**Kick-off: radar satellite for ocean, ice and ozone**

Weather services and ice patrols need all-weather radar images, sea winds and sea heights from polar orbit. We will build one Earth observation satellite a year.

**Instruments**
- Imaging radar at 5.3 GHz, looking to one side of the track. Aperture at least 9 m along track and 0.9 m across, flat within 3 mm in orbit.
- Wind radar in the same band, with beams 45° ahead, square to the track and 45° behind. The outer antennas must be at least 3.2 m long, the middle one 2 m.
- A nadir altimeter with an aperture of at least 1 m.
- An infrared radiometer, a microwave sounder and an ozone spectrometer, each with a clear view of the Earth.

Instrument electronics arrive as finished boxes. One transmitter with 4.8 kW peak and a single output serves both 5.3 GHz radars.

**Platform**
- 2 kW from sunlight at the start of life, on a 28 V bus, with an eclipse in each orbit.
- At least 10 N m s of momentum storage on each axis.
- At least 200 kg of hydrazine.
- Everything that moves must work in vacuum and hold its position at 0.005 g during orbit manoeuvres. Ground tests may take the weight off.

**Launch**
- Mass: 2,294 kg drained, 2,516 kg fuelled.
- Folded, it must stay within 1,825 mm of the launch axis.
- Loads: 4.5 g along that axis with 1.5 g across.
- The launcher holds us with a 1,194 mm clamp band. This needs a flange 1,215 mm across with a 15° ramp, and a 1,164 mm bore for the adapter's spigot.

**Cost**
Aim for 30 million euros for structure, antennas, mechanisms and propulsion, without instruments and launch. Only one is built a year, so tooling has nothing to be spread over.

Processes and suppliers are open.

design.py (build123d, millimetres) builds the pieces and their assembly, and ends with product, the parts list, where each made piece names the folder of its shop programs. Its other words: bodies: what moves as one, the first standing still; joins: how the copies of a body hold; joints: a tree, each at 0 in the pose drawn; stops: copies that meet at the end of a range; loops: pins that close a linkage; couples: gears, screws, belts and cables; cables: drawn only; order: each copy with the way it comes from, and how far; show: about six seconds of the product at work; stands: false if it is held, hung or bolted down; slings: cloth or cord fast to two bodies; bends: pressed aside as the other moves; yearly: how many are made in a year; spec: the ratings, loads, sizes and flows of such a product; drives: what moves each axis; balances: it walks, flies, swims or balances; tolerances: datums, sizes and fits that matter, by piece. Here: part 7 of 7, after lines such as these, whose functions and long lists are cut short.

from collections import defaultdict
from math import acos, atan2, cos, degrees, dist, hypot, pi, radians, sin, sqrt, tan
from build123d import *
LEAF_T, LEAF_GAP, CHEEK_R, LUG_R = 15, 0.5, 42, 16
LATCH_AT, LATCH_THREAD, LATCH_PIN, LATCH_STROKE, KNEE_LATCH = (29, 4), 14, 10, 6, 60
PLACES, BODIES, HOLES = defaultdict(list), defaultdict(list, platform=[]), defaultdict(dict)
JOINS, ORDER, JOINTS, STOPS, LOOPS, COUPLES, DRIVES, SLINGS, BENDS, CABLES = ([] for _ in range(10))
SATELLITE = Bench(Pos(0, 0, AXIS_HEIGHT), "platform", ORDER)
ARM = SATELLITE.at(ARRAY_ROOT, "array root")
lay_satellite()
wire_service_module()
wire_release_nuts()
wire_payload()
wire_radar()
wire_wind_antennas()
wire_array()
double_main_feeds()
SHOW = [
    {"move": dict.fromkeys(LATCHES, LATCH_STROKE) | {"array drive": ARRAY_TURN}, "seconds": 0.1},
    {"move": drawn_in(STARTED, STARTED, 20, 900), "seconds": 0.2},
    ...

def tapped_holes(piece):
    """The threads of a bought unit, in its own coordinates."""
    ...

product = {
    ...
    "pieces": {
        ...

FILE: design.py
        "Drive motor": {"bought": "NEMA 17 stepper with self-locking differential planetary gearbox 49 to 1, 4.5 N m, 1.7 A", "material": "steel", "finish": "blackened steel", "grams": 680},
        "Drive motor shaft": {"bought": "NEMA 17 stepper with self-locking differential planetary gearbox 49 to 1, 4.5 N m, 1.7 A", "material": "stainless steel", "finish": "ground steel", "grams": 40},
        "Screw M5x12": {"bought": "ISO4762 M5x12"},
        "Drive pinion": {"folder": "drive_pinion", "material": "phosphor bronze", "finish": "bronze"},
        "Spring pin 4x24": {"bought": "spring pin 4 x 24, ISO 8752", "material": "spring steel", "finish": "bright steel"},
        "End switch": {"bought": "inductive proximity switch M8 x 1, NPN, 2 mm range on all metals, 10 to 40 V", "material": "stainless steel", "finish": "stainless steel", "grams": 15, "threads": [{"male": True, "d": 8, "pitch": 1, "from": [0, 0, 0], "to": [0, 0, -32]}]},
        "Switch nut": {"bought": "ISO4035 M8x1"},
        "Slip ring": {"bought": "slip ring, 8 power tracks of 20 A, 16 of 5 A and 40 signal tracks", "material": "aluminium", "finish": "black anodised aluminium", "grams": 450},
        "Slip ring rotor": {"bought": "slip ring, 8 power tracks of 20 A, 16 of 5 A and 40 signal tracks", "material": "brass", "finish": "gold", "grams": 250},
        "Screw M4x12": {"bought": "ISO4762 M4x12"},
        "Side gusset": {"folder": "side_gusset", "material": "aluminium 5052-H32", "finish": "aluminium"},
        "Top gusset": {"folder": "top_gusset", "material": "aluminium 5052-H32", "finish": "aluminium"},
        "Service floor": {"folder": "service_floor", "material": "aluminium 5052-H32", "finish": "aluminium"},
        "Tank post": {"folder": "tank_post", "material": "aluminium 6061-T6", "finish": "aluminium"},
        "Screw M8x25": {"bought": "ISO4762 M8x25"},
        "Valve manifold": {"bought": "hydrazine latch valve manifold with filter and heater, nine ports, 28 V", "material": "titanium", "finish": "titanium", "grams": 1400},
        "Thruster block": {"bought": "block of six hydrazine thrusters 15 N with valves and heaters, 28 V", "material": "titanium", "finish": "#7a4a22 paint", "grams": 7000},
        "Pipe clip": {"folder": "pipe_clip", "material": "titanium grade 2", "finish": "titanium"},
        "Block pipe": {"folder": "block_pipe", "material": "titanium grade 2", "finish": "titanium"},
        "Thruster rail": {"bought": "pair of hydrazine thrusters 3.5 N with valves and heaters, 28 V", "material": "titanium", "finish": "#1e1b1a paint", "grams": 2600},
        "Rail pipe": {"folder": "rail_pipe", "material": "titanium grade 2", "finish": "titanium"},
        "Tank pipe": {"folder": "tank_pipe", "material": "titanium grade 2", "finish": "titanium"},
        "Tall pipe clip": {"folder": "tall_pipe_clip", "material": "titanium grade 2", "finish": "titanium"},
        "Fill pipe": {"folder": "fill_pipe", "material": "titanium grade 2", "finish": "titanium"},
        "Tank deck": {"folder": "tank_deck", "material": "aluminium 5052-H32", "finish": "aluminium"},
        "Tank washer": {"folder": "tank_washer", "material": "phenolic laminate", "finish": "brown plastic"},
        "Gas manifold": {"bought": "welded gas manifold 1/4 inch, five ports, 25 bar, with heater 28 V and thermostat", "material": "titanium", "finish": "titanium", "grams": 600},
        "Tank half": {"folder": "tank_half", "material": "titanium grade 2", "finish": "titanium"},
        "Tank port": {"folder": "tank_port", "material": "titanium grade 2", "finish": "titanium"},
        "Tank ring": {"folder": "tank_ring", "material": "titanium grade 2", "finish": "titanium"},
        "Tank vane": {"folder": "tank_vane", "material": "titanium grade 2", "finish": "titanium"},
        "Tank heater": {"bought": "foil heater 28 V 40 W with thermostat, on at 12 C, and cut-out", "material": "aluminium", "finish": "copper", "grams": 25},
        "Tank blanket": {"folder": "tank_blanket", "material": "fabric", "finish": "#b9652a fabric"},
        "Gas pipe": {"folder": "gas_pipe", "material": "titanium grade 2", "finish": "titanium"},
        "Fill valve": {"bought": "fill and drain valve 1/4 inch with sealing cap, 25 bar", "material": "titanium", "finish": "titanium", "grams": 110, "threads": tapped_holes("Fill valve")},
        "Service top wall": {"folder": "service_top_wall", "material": "aluminium 5052-H32", "finish": "#b9652a paint"},
        "Service top wall insulation": {"folder": "service_top_wall_insulation", "material": "PET", "finish": "#b9652a plastic"},
        "Distribution unit": {"bought": "power distribution unit with relays and fuses, 28 V 100 A", "material": "aluminium", "finish": "black anodised aluminium", "grams": 22000},
        "Pyro unit": {"bought": "pyrotechnic firing unit with arming relays, 32 outputs of 5 A, 28 V", "material": "aluminium", "finish": "black anodised aluminium", "grams": 5000},
        "Sun sensor": {"bought": "digital sun sensor, 28 V 1 W", "material": "aluminium", "finish": "#1e1b1a paint", "grams": 1500},
        "Grommet 16x6": {"bought": "flanged grommet for a 16 mm hole in a 6 mm wall", "material": "silicone", "finish": "black rubber"},
        "Small sun sensor": {"bought": "sun acquisition sensor, photocells", "material": "aluminium", "finish": "#1e1b1a paint", "grams": 200},
        "Service top radiator": {"folder": "service_top_radiator", "material": "aluminium 6061-T6", "finish": "#d9d9dc paint"},
        "Screw M6x16": {"bought": "ISO4762 M6x16"},
        "Propulsion top wall": {"folder": "propulsion_top_wall", "material": "aluminium 5052-H32", "finish": "#b9652a paint"},
        "Propulsion top wall insulation": {"folder": "propulsion_top_wall_insulation", "material": "PET", "finish": "#b9652a plastic"},
        "Propulsion top radiator": {"folder": "propulsion_top_radiator", "material": "aluminium 6061-T6", "finish": "#d9d9dc paint"},
        "Whip antenna": {"bought": "S-band antenna on a glass-fibre mast", "material": "glass fibre", "finish": "white paint", "grams": 1400},
        "Service bottom wall": {"folder": "service_bottom_wall", "material": "aluminium 5052-H32", "finish": "#b9652a paint"},
        "Service bottom wall insulation": {"folder": "service_bottom_wall_insulation", "material": "PET", "finish": "#b9652a plastic"},
        "Gyro pack": {"bought": "pack of six rate gyros, 28 V 45 W", "material": "aluminium", "finish": "black anodised aluminium", "grams": 17000},
        "Command antenna": {"bought": "S-band conical helix antenna in a radome, 75 degrees each way", "material": "glass fibre", "finish": "white paint", "grams": 500},
        "Propulsion bottom wall": {"folder": "propulsion_bottom_wall", "material": "aluminium 5052-H32", "finish": "#b9652a paint"},
        "Propulsion bottom wall insulation": {"folder": "propulsion_bottom_wall_insulation", "material": "PET", "finish": "#b9652a plastic"},
        "Laser reflector": {"bought": "array of nine corner cubes, passive", "material": "aluminium", "finish": "#1e1b1a paint", "grams": 2500},
        "Service front wall": {"folder": "service_front_wall", "material": "aluminium 5052-H32", "finish": "#b9652a paint"},
        "Service front wall insulation": {"folder": "service_front_wall_insulation", "material": "PET", "finish": "#b9652a plastic"},
        "Computer": {"bought": "on-board computer with attitude control and valve drivers, 28 V 40 W", "material": "aluminium", "finish": "black anodised aluminium", "grams": 18000},
        "Service side radiator": {"folder": "service_side_radiator", "material": "aluminium 6061-T6", "finish": "#d9d9dc paint"},
        "Propulsion front wall": {"folder": "propulsion_front_wall", "material": "aluminium 5052-H32", "finish": "#b9652a paint"},
        "Propulsion front wall insulation": {"folder": "propulsion_front_wall_insulation", "material": "PET", "finish": "#b9652a plastic"},
        "Propulsion side radiator": {"folder": "propulsion_side_radiator", "material": "aluminium 6061-T6", "finish": "#d9d9dc paint"},
        "Service rear wall": {"folder": "service_rear_wall", "material": "aluminium 5052-H32", "finish": "#b9652a paint"},
        "Service rear wall insulation": {"folder": "service_rear_wall_insulation", "material": "PET", "finish": "#b9652a plastic"},
        "Shunt regulator": {"bought": "solar array shunt regulator and battery charger, 23 to 37 V, 2.6 kW", "material": "aluminium", "finish": "black anodised aluminium", "grams": 32000},
        "Transponder": {"bought": "S-band transponder with a hybrid for two antennas, 28 V 25 W", "material": "aluminium", "finish": "black anodised aluminium", "grams": 8000},
        "Driver case": {"folder": "driver_case", "material": "aluminium 6061-T6", "finish": "#1e1b1a paint"},
        "Gap pad": {"bought": "thermal gap pad 14 x 60 x 5.5, 6 W a metre and kelvin", "material": "silicone", "finish": "grey rubber", "grams": 14},
        "Driver board": {"folder": "driver_board", "material": "FR4", "finish": "green"},
        "Driver lid": {"folder": "driver_lid", "material": "aluminium 5052-H32", "finish": "#1e1b1a paint"},
        "Grommet 30x2": {"bought": "flanged grommet for a 30 mm hole in a 2 mm wall", "material": "silicone", "finish": "black rubber"},
        "Propulsion rear wall": {"folder": "propulsion_rear_wall", "material": "aluminium 5052-H32", "finish": "#b9652a paint"},
        "Propulsion rear wall insulation": {"folder": "propulsion_rear_wall_insulation", "material": "PET", "finish": "#b9652a plastic"},
        "Shield": {"folder": "shield", "material": "aluminium 5052-H32", "finish": "#b9652a paint"},
        "Beam": {"folder": "beam", "material": "aluminium 6061-T6", "finish": "aluminium"},
        "Short beam": {"folder": "short_beam", "material": "aluminium 6061-T6", "finish": "aluminium"},
        "Payload deck": {"folder": "payload_deck", "material": "aluminium 5052-H32", "finish": "aluminium"},
        "Upper web": {"folder": "upper_web", "material": "aluminium 5052-H32", "finish": "aluminium"},
        "Lower web": {"folder": "lower_web", "material": "aluminium 5052-H32", "finish": "aluminium"},
        "Web post": {"folder": "web_post", "material": "aluminium 6061-T6", "finish": "aluminium"},
        "Short web post": {"folder": "short_web_post", "material": "aluminium 6061-T6", "finish": "aluminium"},
        "Corner block": {"folder": "corner_block", "material": "aluminium 6061-T6", "finish": "aluminium"},
        "Wall rib": {"folder": "wall_rib", "material": "aluminium 6061-T6", "finish": "aluminium"},
        "Short wall rib": {"folder": "short_wall_rib", "material": "aluminium 6061-T6", "finish": "aluminium"},
        "Amplifier rib": {"folder": "amplifier_rib", "material": "aluminium 6061-T6", "finish": "aluminium"},
        "Panel rib": {"folder": "panel_rib", "material": "aluminium 6061-T6", "finish": "aluminium"},
        "Tripod rib": {"folder": "tripod_rib", "material": "aluminium 6061-T6", "finish": "aluminium"},
        "Node block": {"folder": "node_block", "material": "aluminium 6061-T6", "finish": "aluminium"},
        "Screw M12x70": {"bought": "ISO4762 M12x70"},
        "Grommet 120x6": {"bought": "flanged grommet for a 120 mm hole in a 6 mm wall", "material": "silicone", "finish": "black rubber"},
        "Payload front wall": {"folder": "payload_front_wall", "material": "aluminium 5052-H32", "finish": "#b9652a paint"},
        "Payload front wall insulation": {"folder": "payload_front_wall_insulation", "material": "PET", "finish": "#b9652a plastic"},
        "Radar amplifier": {"bought": "C-band travelling-wave tube amplifier, 4.8 kW peak", "material": "aluminium", "finish": "black anodised aluminium", "grams": 45000},
        "Amplifier supply": {"bought": "high-voltage supply for a travelling-wave tube, 28 V 1.2 kW", "material": "aluminium", "finish": "black anodised aluminium", "grams": 55000},
        "Radar processor": {"bought": "radar chirp generator, receiver and processor, 28 V 150 W", "material": "aluminium", "finish": "black anodised aluminium", "grams": 48000},
        "Upper mirror": {"folder": "upper_mirror", "material": "aluminium 5052-H32", "finish": "#d9d9dc paint"},
        "Cradle": {"folder": "cradle", "material": "aluminium 5052-H32", "finish": "white paint"},
        "Screw M5x10": {"bought": "ISO4762 M5x10"},
        "Cradle pad": {"folder": "cradle_pad", "material": "aluminium 6061-T6", "finish": "black paint"},
        "Lower mirror": {"folder": "lower_mirror", "material": "aluminium 5052-H32", "finish": "#d9d9dc paint"},
        "Payload rear wall": {"folder": "payload_rear_wall", "material": "aluminium 5052-H32", "finish": "#b9652a paint"},
        "Payload rear wall insulation": {"folder": "payload_rear_wall_insulation", "material": "PET", "finish": "#b9652a plastic"},
        "Tape recorder": {"bought": "tape recorder 6.5 Gbit, 28 V 60 W", "material": "aluminium", "finish": "black anodised aluminium", "grams": 41000},
        "Altimeter electronics": {"bought": "Ku-band radar altimeter electronics, 28 V 135 W", "material": "aluminium", "finish": "black anodised aluminium", "grams": 70000},
        "Ozone spectrometer": {"bought": "ultraviolet and visible grating spectrometer with mirror driver, 28 V 32 W", "material": "aluminium", "finish": "#b9652a paint", "grams": 50000, "threads": tapped_holes("Ozone spectrometer")},
        "Ozone bracket": {"folder": "ozone_bracket", "material": "aluminium 5052-H32", "finish": "#1e1b1a paint"},

        "Ozone motor": {"bought": "NEMA 17 stepper with strain wave gearbox 100 to 1 and absolute encoder, 5 N m, 1.7 A", "material": "steel", "finish": "blackened steel", "grams": 600},
        "Ozone motor shaft": {"bought": "NEMA 17 stepper with strain wave gearbox 100 to 1 and absolute encoder, 5 N m, 1.7 A", "material": "stainless steel", "finish": "ground steel", "grams": 40},
        "Ozone mirror": {"folder": "ozone_mirror", "material": "aluminium 6061-T6", "finish": "polished aluminium"},
        "Set screw M5x8": {"bought": "ISO4026 M5x8"},
        "Payload top wall": {"folder": "payload_top_wall", "material": "aluminium 5052-H32", "finish": "#b9652a paint"},
        "Payload top wall insulation": {"folder": "payload_top_wall_insulation", "material": "PET", "finish": "#b9652a plastic"},
        "Wind electronics": {"bought": "scatterometer electronics, 28 V 100 W", "material": "aluminium", "finish": "black anodised aluminium", "grams": 38000},
        "Waveguide switch": {"bought": "C-band ferrite circulator matrix, six ways, 28 V 15 W", "material": "aluminium", "finish": "black anodised aluminium", "grams": 18000},
        "Wide mirror": {"folder": "wide_mirror", "material": "aluminium 5052-H32", "finish": "#d9d9dc paint"},
        "Narrow mirror": {"folder": "narrow_mirror", "material": "aluminium 5052-H32", "finish": "#d9d9dc paint"},
        "Top sun sensor": {"bought": "twin digital sun sensor, 28 V 2 W", "material": "aluminium", "finish": "#1e1b1a paint", "grams": 5000},
        "Ranging unit": {"bought": "two-way microwave ranging unit, 28 V 30 W", "material": "aluminium", "finish": "#1e1b1a paint", "grams": 6000},
        "Payload bottom wall": {"folder": "payload_bottom_wall", "material": "aluminium 5052-H32", "finish": "#b9652a paint"},
        "Payload bottom wall insulation": {"folder": "payload_bottom_wall_insulation", "material": "PET", "finish": "#b9652a plastic"},
        "Data transmitter": {"bought": "X-band transmitter 105 Mbit/s, 28 V 150 W", "material": "aluminium", "finish": "black anodised aluminium", "grams": 42000},
        "Payload power unit": {"bought": "payload power switching unit with fuses, 28 V 100 A", "material": "aluminium", "finish": "black anodised aluminium", "grams": 30000},
        "Earth sensor": {"bought": "infrared horizon sensor, 28 V 7 W", "material": "aluminium", "finish": "#1e1b1a paint", "grams": 3500},
        "Data antenna": {"bought": "X-band shaped-beam antenna", "material": "aluminium", "finish": "white paint", "grams": 1500},
        "End panel": {"folder": "end_panel", "material": "aluminium 5052-H32", "finish": "#b9652a paint"},
        "End panel insulation": {"folder": "end_panel_insulation", "material": "PET", "finish": "#b9652a plastic"},
        "Step panel": {"folder": "step_panel", "material": "aluminium 5052-H32", "finish": "#b9652a paint"},
        "Step panel insulation": {"folder": "step_panel_insulation", "material": "PET", "finish": "#b9652a plastic"},
        "Radiometer": {"bought": "infrared radiometer with Stirling cooler and scan driver, 28 V 100 W", "material": "aluminium", "finish": "#b9652a paint", "grams": 52500},
        "Scan bracket": {"folder": "scan_bracket", "material": "aluminium 5052-H32", "finish": "#1e1b1a paint"},
        "Scan baffle": {"folder": "scan_baffle", "material": "aluminium 5052-H32", "finish": "white paint"},
        "Scan motor": {"bought": "brushless motor 42 mm with encoder, direct drive, 0.1 N m, 28 V 2 A", "material": "steel", "finish": "blackened steel", "grams": 600},
        "Scan motor shaft": {"bought": "brushless motor 42 mm with encoder, direct drive, 0.1 N m, 28 V 2 A", "material": "stainless steel", "finish": "ground steel", "grams": 40},
        "Scan mirror": {"folder": "scan_mirror", "material": "aluminium 6061-T6", "finish": "polished aluminium"},
        "Counterweight": {"folder": "counterweight", "material": "stainless steel 303", "finish": "stainless steel"},
        "Telescope": {"bought": "infrared telescope, aperture 110, with cooled detectors, 28 V 10 W", "material": "aluminium", "finish": "#1e1b1a paint", "grams": 2500, "threads": tapped_holes("Telescope")},
        "Radiometer electronics": {"bought": "radiometer cooler and signal electronics, 28 V 50 W", "material": "aluminium", "finish": "#b9652a paint", "grams": 9000},
        "Microwave sounder": {"bought": "microwave radiometer 23.8 and 36.5 GHz, 28 V 30 W", "material": "aluminium", "finish": "#b9652a paint", "grams": 25000, "threads": tapped_holes("Microwave sounder")},
        "Sounder bracket": {"folder": "sounder_bracket", "material": "aluminium 5052-H32", "finish": "#1e1b1a paint"},
        "Sounder reflector": {"folder": "sounder_reflector", "material": "aluminium 5052-H32", "finish": "white paint"},
        "Sounder feed": {"bought": "splash-plate feed 23.8 and 36.5 GHz", "material": "aluminium", "finish": "white paint", "grams": 150},
        "Grommet 60x6": {"bought": "flanged grommet for a 60 mm hole in a 6 mm wall", "material": "silicone", "finish": "black rubber"},
        "Top node": {"folder": "top_node", "material": "aluminium 6061-T6", "finish": "#1e1b1a paint"},
        "Centre node": {"folder": "centre_node", "material": "aluminium 6061-T6", "finish": "#1e1b1a paint"},
        "Corner fore node": {"folder": "corner_fore_node", "material": "aluminium 6061-T6", "finish": "#1e1b1a paint"},
        "Side fore node": {"folder": "side_fore_node", "material": "aluminium 6061-T6", "finish": "#1e1b1a paint"},
        "Corner aft node": {"folder": "corner_aft_node", "material": "aluminium 6061-T6", "finish": "#1e1b1a paint"},
        "Side aft node": {"folder": "side_aft_node", "material": "aluminium 6061-T6", "finish": "#1e1b1a paint"},
        "Plate node": {"folder": "plate_node", "material": "aluminium 6061-T6", "finish": "#1e1b1a paint"},
        "Under node": {"folder": "under_node", "material": "aluminium 6061-T6", "finish": "#1e1b1a paint"},
        "Upper fore node": {"folder": "upper_fore_node", "material": "aluminium 6061-T6", "finish": "#1e1b1a paint"},
        "Low fore node": {"folder": "low_fore_node", "material": "aluminium 6061-T6", "finish": "#1e1b1a paint"},
        "High fore node": {"folder": "high_fore_node", "material": "aluminium 6061-T6", "finish": "#1e1b1a paint"},
        "Plate fore node": {"folder": "plate_fore_node", "material": "aluminium 6061-T6", "finish": "#1e1b1a paint"},
        "Upper aft node": {"folder": "upper_aft_node", "material": "aluminium 6061-T6", "finish": "#1e1b1a paint"},
        "Low aft node": {"folder": "low_aft_node", "material": "aluminium 6061-T6", "finish": "#1e1b1a paint"},
        "High aft node": {"folder": "high_aft_node", "material": "aluminium 6061-T6", "finish": "#1e1b1a paint"},
        "Plate aft node": {"folder": "plate_aft_node", "material": "aluminium 6061-T6", "finish": "#1e1b1a paint"},
        "Corner strut": {"folder": "corner_strut", "material": "aluminium 6061-T6", "finish": "#1e1b1a paint"},
        "Strut end": {"folder": "strut_end", "material": "aluminium 6061-T6", "finish": "#1e1b1a paint"},
        "Top strut": {"folder": "top_strut", "material": "aluminium 6061-T6", "finish": "#1e1b1a paint"},
        "Side strut": {"folder": "side_strut", "material": "aluminium 6061-T6", "finish": "#1e1b1a paint"},
        "Tie strut": {"folder": "tie_strut", "material": "aluminium 6061-T6", "finish": "#1e1b1a paint"},
        "Dish": {"folder": "dish", "material": "aluminium 5052-H32", "finish": "white paint"},
        "Dish column": {"folder": "dish_column", "material": "aluminium 6061-T6", "finish": "aluminium"},
        "Horn": {"folder": "horn", "material": "aluminium 6061-T6", "finish": "white paint"},
        "Horn probe": {"bought": "coaxial probe for waveguide, SMA, Ku band", "material": "brass", "finish": "gold", "grams": 30},
        "Horn leg": {"folder": "horn_leg", "material": "aluminium 6061-T6", "finish": "white paint"},
        "Dish dome": {"folder": "dish_dome", "material": "aluminium 5052-H32", "finish": "#1e1b1a paint"},
        "Dome ring": {"folder": "dome_ring", "material": "aluminium 6061-T6", "finish": "aluminium"},
        "Dish stay": {"folder": "dish_stay", "material": "aluminium 6061-T6", "finish": "#1e1b1a paint"},
        "Dish node": {"folder": "dish_node", "material": "aluminium 6061-T6", "finish": "#1e1b1a paint"},
        "Step node": {"folder": "step_node", "material": "aluminium 6061-T6", "finish": "#1e1b1a paint"},
        "Step fore node": {"folder": "step_fore_node", "material": "aluminium 6061-T6", "finish": "#1e1b1a paint"},
        "Step aft node": {"folder": "step_aft_node", "material": "aluminium 6061-T6", "finish": "#1e1b1a paint"},
        "Grommet 9x9": {"bought": "flanged grommet for a 9 mm hole in a 9 mm wall", "material": "silicone", "finish": "black rubber"},
        "Dish post": {"folder": "dish_post", "material": "aluminium 6061-T6", "finish": "#1e1b1a paint"},
        "Dish strut": {"folder": "dish_strut", "material": "aluminium 6061-T6", "finish": "#1e1b1a paint"},
        "Low strut": {"folder": "low_strut", "material": "aluminium 6061-T6", "finish": "#1e1b1a paint"},
        "Diagonal strut": {"folder": "diagonal_strut", "material": "aluminium 6061-T6", "finish": "#1e1b1a paint"},
        "Hanging strut": {"folder": "hanging_strut", "material": "aluminium 6061-T6", "finish": "#1e1b1a paint"},
        "High strut": {"folder": "high_strut", "material": "aluminium 6061-T6", "finish": "#1e1b1a paint"},
        "Plate strut": {"folder": "plate_strut", "material": "aluminium 6061-T6", "finish": "#1e1b1a paint"},
        "Plate diagonal": {"folder": "plate_diagonal", "material": "aluminium 6061-T6", "finish": "#1e1b1a paint"},
        "Under strut": {"folder": "under_strut", "material": "aluminium 6061-T6", "finish": "#1e1b1a paint"},
        "Subarray": {"folder": "subarray", "material": "aluminium 6061-T6", "finish": "#55555e paint"},
        "Subarray face": {"folder": "subarray_face", "material": "aluminium 5052-H32", "finish": "#55555e paint"},
        "Edge rail": {"folder": "edge_rail", "material": "aluminium 6063-T6", "finish": "#1e1b1a paint"},
        "Long spool": {"folder": "long_spool", "material": "aluminium 6061-T6", "finish": "#1e1b1a paint"},
        "Short spool": {"folder": "short_spool", "material": "aluminium 6061-T6", "finish": "#1e1b1a paint"},
        "Coupling guide": {"folder": "coupling_guide", "material": "aluminium 6061-T6", "finish": "#55555e paint"},
        "Feed guide": {"folder": "feed_guide", "material": "aluminium 6063-T6", "finish": "#1e1b1a paint"},
        "Guide probe": {"bought": "coaxial probe for waveguide, TNC, C band", "material": "brass", "finish": "gold", "grams": 30},
        "Middle rib": {"folder": "middle_rib", "material": "aluminium 6061-T6", "finish": "#1e1b1a paint"},
        "Centre rib": {"folder": "centre_rib", "material": "aluminium 6061-T6", "finish": "#1e1b1a paint"},
        "Mount rib": {"folder": "mount_rib", "material": "aluminium 6061-T6", "finish": "#1e1b1a paint"},
        "Keel": {"folder": "keel", "material": "aluminium 6061-T6", "finish": "#1e1b1a paint"},
        "Radar fore cheek": {"folder": "radar_fore_cheek", "material": "aluminium 6061-T6", "finish": "#1e1b1a paint"},
        "Hinge bush": {"bought": "wrapped composite bush 10 x 12 x 15", "material": "steel with PTFE lining", "finish": "bronze", "grams": 4},
        "Stop dowel": {"bought": "hardened dowel pin 6 x 30, ISO 8734", "material": "bearing steel", "finish": "ground steel", "grams": 7},
        "Screw M5x25": {"bought": "ISO4762 M5x25"},
        "Inner lug rib": {"folder": "inner_lug_rib", "material": "aluminium 6061-T6", "finish": "#1e1b1a paint"},
        "Radar fore lug": {"folder": "radar_fore_lug", "material": "aluminium 6061-T6", "finish": "#1e1b1a paint"},
        "Cheek rib": {"folder": "cheek_rib", "material": "aluminium 6061-T6", "finish": "#1e1b1a paint"},
        "Hinge cheek": {"folder": "hinge_cheek", "material": "aluminium 6061-T6", "finish": "#1e1b1a paint"},
        "Hinge motor": {"bought": "NEMA 17 stepper with self-locking differential planetary gearbox 200 to 1 and potentiometer, 15 N m, 1.7 A, dry lubricated", "material": "steel", "finish": "blackened steel", "grams": 680},
        "Hinge motor shaft": {"bought": "NEMA 17 stepper with self-locking differential planetary gearbox 200 to 1 and potentiometer, 15 N m, 1.7 A, dry lubricated", "material": "stainless steel", "finish": "ground steel", "grams": 40},
        "Spring pin 4x30": {"bought": "spring pin 4 x 30, ISO 8752", "material": "spring steel", "finish": "bright steel"},
        "Hinge pin": {"folder": "hinge_pin", "material": "stainless steel 303", "finish": "stainless steel"},
        "Latch": {"bought": "spring latch M14 x 1 with a keyed, bevelled and tapered 10 mm pin and pull knob, 20 N", "material": "stainless steel", "finish": "stainless steel", "grams": 25, "threads": [{"male": True, "d": LATCH_THREAD, "pitch": 1, "from": [0, 0, 0], "to": [0, 0, LEAF_T - 0.5]}]},
        "Latch pin": {"bought": "spring latch M14 x 1 with a keyed, bevelled and tapered 10 mm pin and pull knob, 20 N", "material": "stainless steel", "finish": "ground steel", "grams": 26},
        "Radar feed cap": {"folder": "radar_feed_cap", "material": "aluminium 5052-H32", "finish": "#1e1b1a paint"},
        "Outer lug rib": {"folder": "outer_lug_rib", "material": "aluminium 6061-T6", "finish": "#1e1b1a paint"},
        "Hinge lug": {"folder": "hinge_lug", "material": "aluminium 6061-T6", "finish": "#1e1b1a paint"},
        "Crank tube": {"folder": "crank_tube", "material": "aluminium 6061-T6", "finish": "#1e1b1a paint"},
        "Link end": {"folder": "link_end", "material": "aluminium 6061-T6", "finish": "#1e1b1a paint"},
        "Pivot bush": {"folder": "pivot_bush", "material": "phosphor bronze", "finish": "bronze"},
        "Shoulder screw 10x20": {"bought": "shoulder screw 10 x 20, M8, ISO 7379", "material": "stainless steel", "finish": "ground steel", "threads": [{"male": True, "d": 8, "pitch": 1.25, "from": [0, 0, -20], "to": [0, 0, -33]}]},
        "Longeron tube": {"folder": "longeron_tube", "material": "aluminium 6061-T6", "finish": "#1e1b1a paint"},
        "Knee plate": {"folder": "knee_plate", "material": "aluminium 6061-T6", "finish": "#1e1b1a paint"},
        "Shoulder screw 10x60": {"bought": "shoulder screw 10 x 60, M8, ISO 7379", "material": "stainless steel", "finish": "ground steel", "threads": [{"male": True, "d": 8, "pitch": 1.25, "from": [0, 0, -60], "to": [0, 0, -73]}]},
        "Lock nut M8": {"bought": "ISO7040 M8"},
        "Outer low leg": {"folder": "outer_low_leg", "material": "aluminium 6061-T6", "finish": "#3a3a3e paint"},
        "Leg bush": {"folder": "leg_bush", "material": "phosphor bronze", "finish": "bronze"},
        "Shoulder screw 10x25": {"bought": "shoulder screw 10 x 25, M8, ISO 7379", "material": "stainless steel", "finish": "ground steel", "threads": [{"male": True, "d": 8, "pitch": 1.25, "from": [0, 0, -25], "to": [0, 0, -38]}]},
        "Outer high leg": {"folder": "outer_high_leg", "material": "aluminium 6061-T6", "finish": "#3a3a3e paint"},
        "Inner low leg": {"folder": "inner_low_leg", "material": "aluminium 6061-T6", "finish": "#3a3a3e paint"},
        "Inner high leg": {"folder": "inner_high_leg", "material": "aluminium 6061-T6", "finish": "#3a3a3e paint"},
        "Shoulder screw 10x120": {"bought": "shoulder screw 10 x 120, M8, ISO 7379", "material": "stainless steel", "finish": "ground steel", "threads": [{"male": True, "d": 8, "pitch": 1.25, "from": [0, 0, -120], "to": [0, 0, -133]}]},
        "Radar aft cheek": {"folder": "radar_aft_cheek", "material": "aluminium 6061-T6", "finish": "#1e1b1a paint"},
        "Radar aft lug": {"folder": "radar_aft_lug", "material": "aluminium 6061-T6", "finish": "#1e1b1a paint"},
        "Tie reel": {"bought": "spring reel for a hold-down tie of 12 kN, 0.6 m", "material": "aluminium", "finish": "black anodised aluminium", "grams": 180},
        "Wind plate": {"folder": "wind_plate", "material": "aluminium 5052-H32", "finish": "#1e1b1a paint"},
        "Middle backing": {"folder": "middle_backing", "material": "aluminium 6063-T6", "finish": "#1e1b1a paint"},
        "Middle tray": {"folder": "middle_tray", "material": "aluminium 6061-T6", "finish": "#1e1b1a paint"},
        "Middle face": {"folder": "middle_face", "material": "aluminium 5052-H32", "finish": "#1e1b1a paint"},
        "Port liner": {"folder": "port_liner", "material": "aluminium 6063-T6", "finish": "aluminium"},
        "Port plug": {"folder": "port_plug", "material": "PTFE", "finish": "white plastic"},
        "Middle coupler": {"folder": "middle_coupler", "material": "aluminium 6061-T6", "finish": "#1e1b1a paint"},
        "Hanger": {"folder": "hanger", "material": "aluminium 6061-T6", "finish": "#1e1b1a paint"},
        "Antenna strap": {"folder": "antenna_strap", "material": "aluminium 5052-H32", "finish": "#1e1b1a paint"},
        "Wind foot": {"folder": "wind_foot", "material": "aluminium 6061-T6", "finish": "#1e1b1a paint"},
        "Wind backing": {"folder": "wind_backing", "material": "aluminium 6063-T6", "finish": "#1e1b1a paint"},
        "Wind tray": {"folder": "wind_tray", "material": "aluminium 6061-T6", "finish": "#1e1b1a paint"},
        "Wind face": {"folder": "wind_face", "material": "aluminium 5052-H32", "finish": "#1e1b1a paint"},
        "Upper feed": {"folder": "upper_feed", "material": "aluminium 6063-T6", "finish": "#8c8c92 paint"},
        "Feed cap": {"folder": "feed_cap", "material": "aluminium 5052-H32", "finish": "#8c8c92 paint"},
        "Lower feed": {"folder": "lower_feed", "material": "aluminium 6063-T6", "finish": "#8c8c92 paint"},
        "Cross feed": {"folder": "cross_feed", "material": "aluminium 6063-T6", "finish": "#1e1b1a paint"},
        "Cross cap": {"folder": "cross_cap", "material": "aluminium 5052-H32", "finish": "#1e1b1a paint"},
        "Bridge feed": {"folder": "bridge_feed", "material": "aluminium 6063-T6", "finish": "#1e1b1a paint"},
        "Feed cover": {"folder": "feed_cover", "material": "aluminium 6063-T6", "finish": "#1e1b1a paint"},
        "Long shoe": {"folder": "long_shoe", "material": "aluminium 6061-T6", "finish": "#1e1b1a paint"},
        "Short shoe": {"folder": "short_shoe", "material": "aluminium 6061-T6", "finish": "#1e1b1a paint"},
        "Bolt catcher": {"bought": "spring bolt catcher with its M8 tie", "material": "aluminium", "finish": "black anodised aluminium", "grams": 90},
        "Wind root": {"folder": "wind_root", "material": "aluminium 6061-T6", "finish": "#1e1b1a paint"},
        "Battery plate": {"folder": "battery_plate", "material": "aluminium 5052-H32", "finish": "white paint"},
        "Battery": {"bought": "nickel-cadmium battery, 24 cells, 24 Ah, 29 V, with fuse, heater and thermistors", "material": "aluminium", "finish": "black anodised aluminium", "grams": 30000},
        "Yoke": {"folder": "yoke", "material": "aluminium 6061-T6", "finish": "#1e1b1a paint"},
        "Root plug": {"folder": "root_plug", "material": "aluminium 6061-T6", "finish": "#1e1b1a paint"},
        "Yoke dowel": {"bought": "hardened dowel pin 8 m6 x 40, steel, ISO 8734", "material": "bearing steel", "finish": "ground steel", "grams": 16},
        "Screw M6x40": {"bought": "ISO4762 M6x40"},
        "Root tube": {"folder": "root_tube", "material": "aluminium 6061-T6", "finish": "#1e1b1a paint"},
        "Shoulder cheek": {"folder": "shoulder_cheek", "material": "aluminium 6061-T6", "finish": "#1e1b1a paint"},
        "Arm rail": {"folder": "arm_rail", "material": "aluminium 6061-T6", "finish": "#1e1b1a paint"},
        "Arm rung": {"folder": "arm_rung", "material": "aluminium 6061-T6", "finish": "#1e1b1a paint"},
        "Arm foot": {"folder": "arm_foot", "material": "aluminium 6061-T6", "finish": "#1e1b1a paint"},
        "Screw M6x35": {"bought": "ISO4762 M6x35"},
        "Rail end": {"folder": "rail_end", "material": "aluminium 6061-T6", "finish": "#1e1b1a paint"},
        "Array box": {"folder": "array_box", "material": "aluminium 5052-H32", "finish": "#2a1a14 paint"},
        "Wrist bracket": {"folder": "wrist_bracket", "material": "aluminium 6061-T6", "finish": "#1e1b1a paint"},
        "Launch leg": {"folder": "launch_leg", "material": "aluminium 6061-T6", "finish": "#2a1a14 paint"},
        "Launch stay": {"folder": "launch_stay", "material": "aluminium 6061-T6", "finish": "#1e1b1a paint"},
        "Wrist web": {"folder": "wrist_web", "material": "aluminium 5052-H32", "finish": "#1e1b1a paint"},
        "Box rib": {"folder": "box_rib", "material": "aluminium 6061-T6", "finish": "aluminium"},
        "Box web": {"folder": "box_web", "material": "aluminium 6061-T6", "finish": "aluminium"},
        "Grommet 40x5": {"bought": "flanged grommet for a 40 mm hole in a 5 mm wall", "material": "silicone", "finish": "black rubber"},
        "Winch bush": {"bought": "wrapped composite bush 16 x 18 x 5", "material": "steel with PTFE lining", "finish": "bronze", "grams": 2},
        "Winch motor": {"bought": "NEMA 17 stepper with self-locking differential planetary gearbox 200 to 1 and multi-turn potentiometer, 15 N m, 1.7 A, dry lubricated", "material": "steel", "finish": "blackened steel", "grams": 700},
        "Winch motor shaft": {"bought": "NEMA 17 stepper with self-locking differential planetary gearbox 200 to 1 and multi-turn potentiometer, 15 N m, 1.7 A, dry lubricated", "material": "stainless steel", "finish": "ground steel", "grams": 40},
        "Winch drum": {"folder": "winch_drum", "material": "aluminium 6061-T6", "finish": "aluminium"},
        "Winch pillar": {"folder": "winch_pillar", "material": "aluminium 6061-T6", "finish": "aluminium"},
        "Winch bridge": {"folder": "winch_bridge", "material": "aluminium 6061-T6", "finish": "aluminium"},
        "Spring motor": {"bought": "spiral spring motor 6 N m, preloaded, clockwise", "material": "aluminium", "finish": "aluminium", "grams": 320, "threads": tapped_holes("Spring motor")},
        "Spring motor arbor": {"bought": "spiral spring motor 6 N m, preloaded, clockwise", "material": "stainless steel", "finish": "ground steel", "grams": 45},
        "Counter spring motor": {"bought": "spiral spring motor 6 N m, preloaded, anticlockwise", "material": "aluminium", "finish": "aluminium", "grams": 320, "threads": tapped_holes("Counter spring motor")},
        "Counter spring motor arbor": {"bought": "spiral spring motor 6 N m, preloaded, anticlockwise", "material": "stainless steel", "finish": "ground steel", "grams": 45},
        "Tip plate": {"folder": "tip_plate", "material": "aluminium 6063-T6", "finish": "#8a6a48 paint"},
        "Mast head": {"folder": "mast_head", "material": "aluminium 6061-T6", "finish": "#1e1b1a paint"},
        "Lanyard plate": {"folder": "lanyard_plate", "material": "aluminium 5052-H32", "finish": "#8a6a48 paint"},
        "Lid strap": {"folder": "lid_strap", "material": "aluminium 6061-T6", "finish": "#8a6a48 paint"},
        "Lid reel": {"bought": "spring reel for a hold-down tie of 1 kN, 0.3 m", "material": "aluminium", "finish": "black anodised aluminium", "grams": 30},
        "Lanyard stop": {"bought": "swaged stop for 2 mm wire rope of 2.3 kN", "material": "stainless steel", "finish": "stainless steel", "grams": 3},
        "Mast end arm": {"folder": "mast_end_arm", "material": "aluminium 6063-T6", "finish": "#2a1a14 paint"},
        "Arm insert": {"folder": "arm_insert", "material": "aluminium 6061-T6", "finish": "aluminium"},
        "Mast gear": {"folder": "mast_gear", "material": "phosphor bronze", "finish": "bronze"},
        "Mast cross arm": {"folder": "mast_cross_arm", "material": "aluminium 6063-T6", "finish": "#2a1a14 paint"},
        "Thrust washer": {"bought": "PTFE thrust washer 10 x 20 x 1.5", "material": "PTFE", "finish": "white plastic", "grams": 1},
        "Shoulder screw 10x40": {"bought": "shoulder screw 10 x 40, M8, ISO 7379", "material": "stainless steel", "finish": "ground steel", "threads": [{"male": True, "d": 8, "pitch": 1.25, "from": [0, 0, -40], "to": [0, 0, -53]}]},
        "Tip bar": {"folder": "tip_bar", "material": "aluminium 6063-T6", "finish": "#2a1a14 paint"},
        "Cushion": {"folder": "cushion", "material": "foam", "finish": "dark grey foam"},
        "Tensioner": {"bought": "preloaded spring tensioner 20 N at mid-stroke, 8 to 32 N, stroke 24", "material": "aluminium", "finish": "black anodised aluminium", "grams": 45},
        "Tensioner rod": {"bought": "preloaded spring tensioner 20 N at mid-stroke, 8 to 32 N, stroke 24", "material": "stainless steel", "finish": "ground steel", "grams": 15, "threads": tapped_holes("Tensioner rod")},
        "Array deck": {"folder": "array_deck", "material": "aluminium 6063-T6", "finish": "#2a1a14 paint"},
        "Deck end": {"folder": "deck_end", "material": "aluminium 6061-T6", "finish": "aluminium"},
        "Deck rib": {"folder": "deck_rib", "material": "aluminium 6061-T6", "finish": "aluminium"},
        "Array front": {"folder": "array_front", "material": "aluminium 5052-H32", "finish": "#2a1a14 paint"},
        "Blanket": {"folder": "blanket", "material": "fabric", "finish": "#a8360f fabric"},
        "Blanket wiring": {"folder": "blanket_wiring", "material": "fabric", "finish": "#2a130c fabric"},
        "Solar cells": {"bought": "strings of 11,130 glassed silicon solar cells on glass cloth, with blocking diodes and tabs, 37 V 1.1 kW", "material": "fabric", "finish": "#14204f fabric", "grams": 11000},
    },
    "bodies": dict(BODIES),
    "joins": JOINS,  # every screw is locked with adhesive, and tubes stay open or are pierced so that they vent
    "tolerances": {"together": [["Drive housing", "Base plate"], ["Root plug", "Yoke"]]},  # each pair is screwed up, reamed through for its dowels, cleaned and kept as a pair
    "joints": JOINTS,
    "stops": STOPS,
    "loops": LOOPS,
    "couples": COUPLES,
    # Drives, hinges and masts work in weightlessness; on the ground their weight hangs on rigs. The array swings out before the fore wind antenna, whose path it blocks.
    # Six thrusters of 15 N give 0.004 g, which asks 11 N m of the array drive, 10 of the shoulder, and under 5 of each other hinge.
    # For launch fifteen ties hold the folded parts and the lids on the blankets, so no gearbox bears launch loads
    "drives": DRIVES,
    "slings": SLINGS,
    "bends": BENDS,  # each lid, with its two straps, presses its blanket down into the box
    # Bus, 23 to 37 V: both wings (37 V, 30 A each) through the slip ring and two cables to the shunt regulator, and four batteries of 24 Ah, to the distribution unit, whose relays cut each load.
    # Computer, 28 V 15 A: the three wheel boards (3 A each; motor and Hall sensors), both torquers (0.2 A), valves and thrusters (0.5 A each), sun and Earth sensors, gyros, transponder.
    # Distribution unit, 28 V 7 A: the four tank heaters and the gas manifold; the pipes' heating wires hang on the manifolds' thermostats. Pyro unit, 28 V 5 A a pulse: the fifteen release nuts, fired one by one, the lids' four through the slip ring's 16 tracks of 5 A.
    # Driver board 1, 28 V 5 A, a DRV8461 for each 1.7 A stepper, asleep unless it runs: array drive with its zero switch; through the slip ring the shoulder and both winches.
    # Driver board 2, 28 V 5 A: the four radar hinges. Driver board 3, 28 V 5 A: both wind antenna hinges, the wrist, and a spare. End switches and potentiometers are wired through their motor's plug.
    # Payload power unit, 28 V 100 A, of which 78 A are drawn through two cables: amplifier supply (43 A), processor, recorders, altimeter, transmitter, waveguide switch, and the instruments, which drive their own mirrors.
    # Signals: the switch returns the echoes to the processor and the wind electronics; all instruments send their data to the processor, and that to the recorders and the transmitter.
    "cables": CABLES,
    "order": ORDER,
    "show": SHOW,
    "stands": False,
    "balances": True,
    "spec": {"grams": 2294000},  # drained; 2,516 kg with its hydrazine, which is not drawn
}
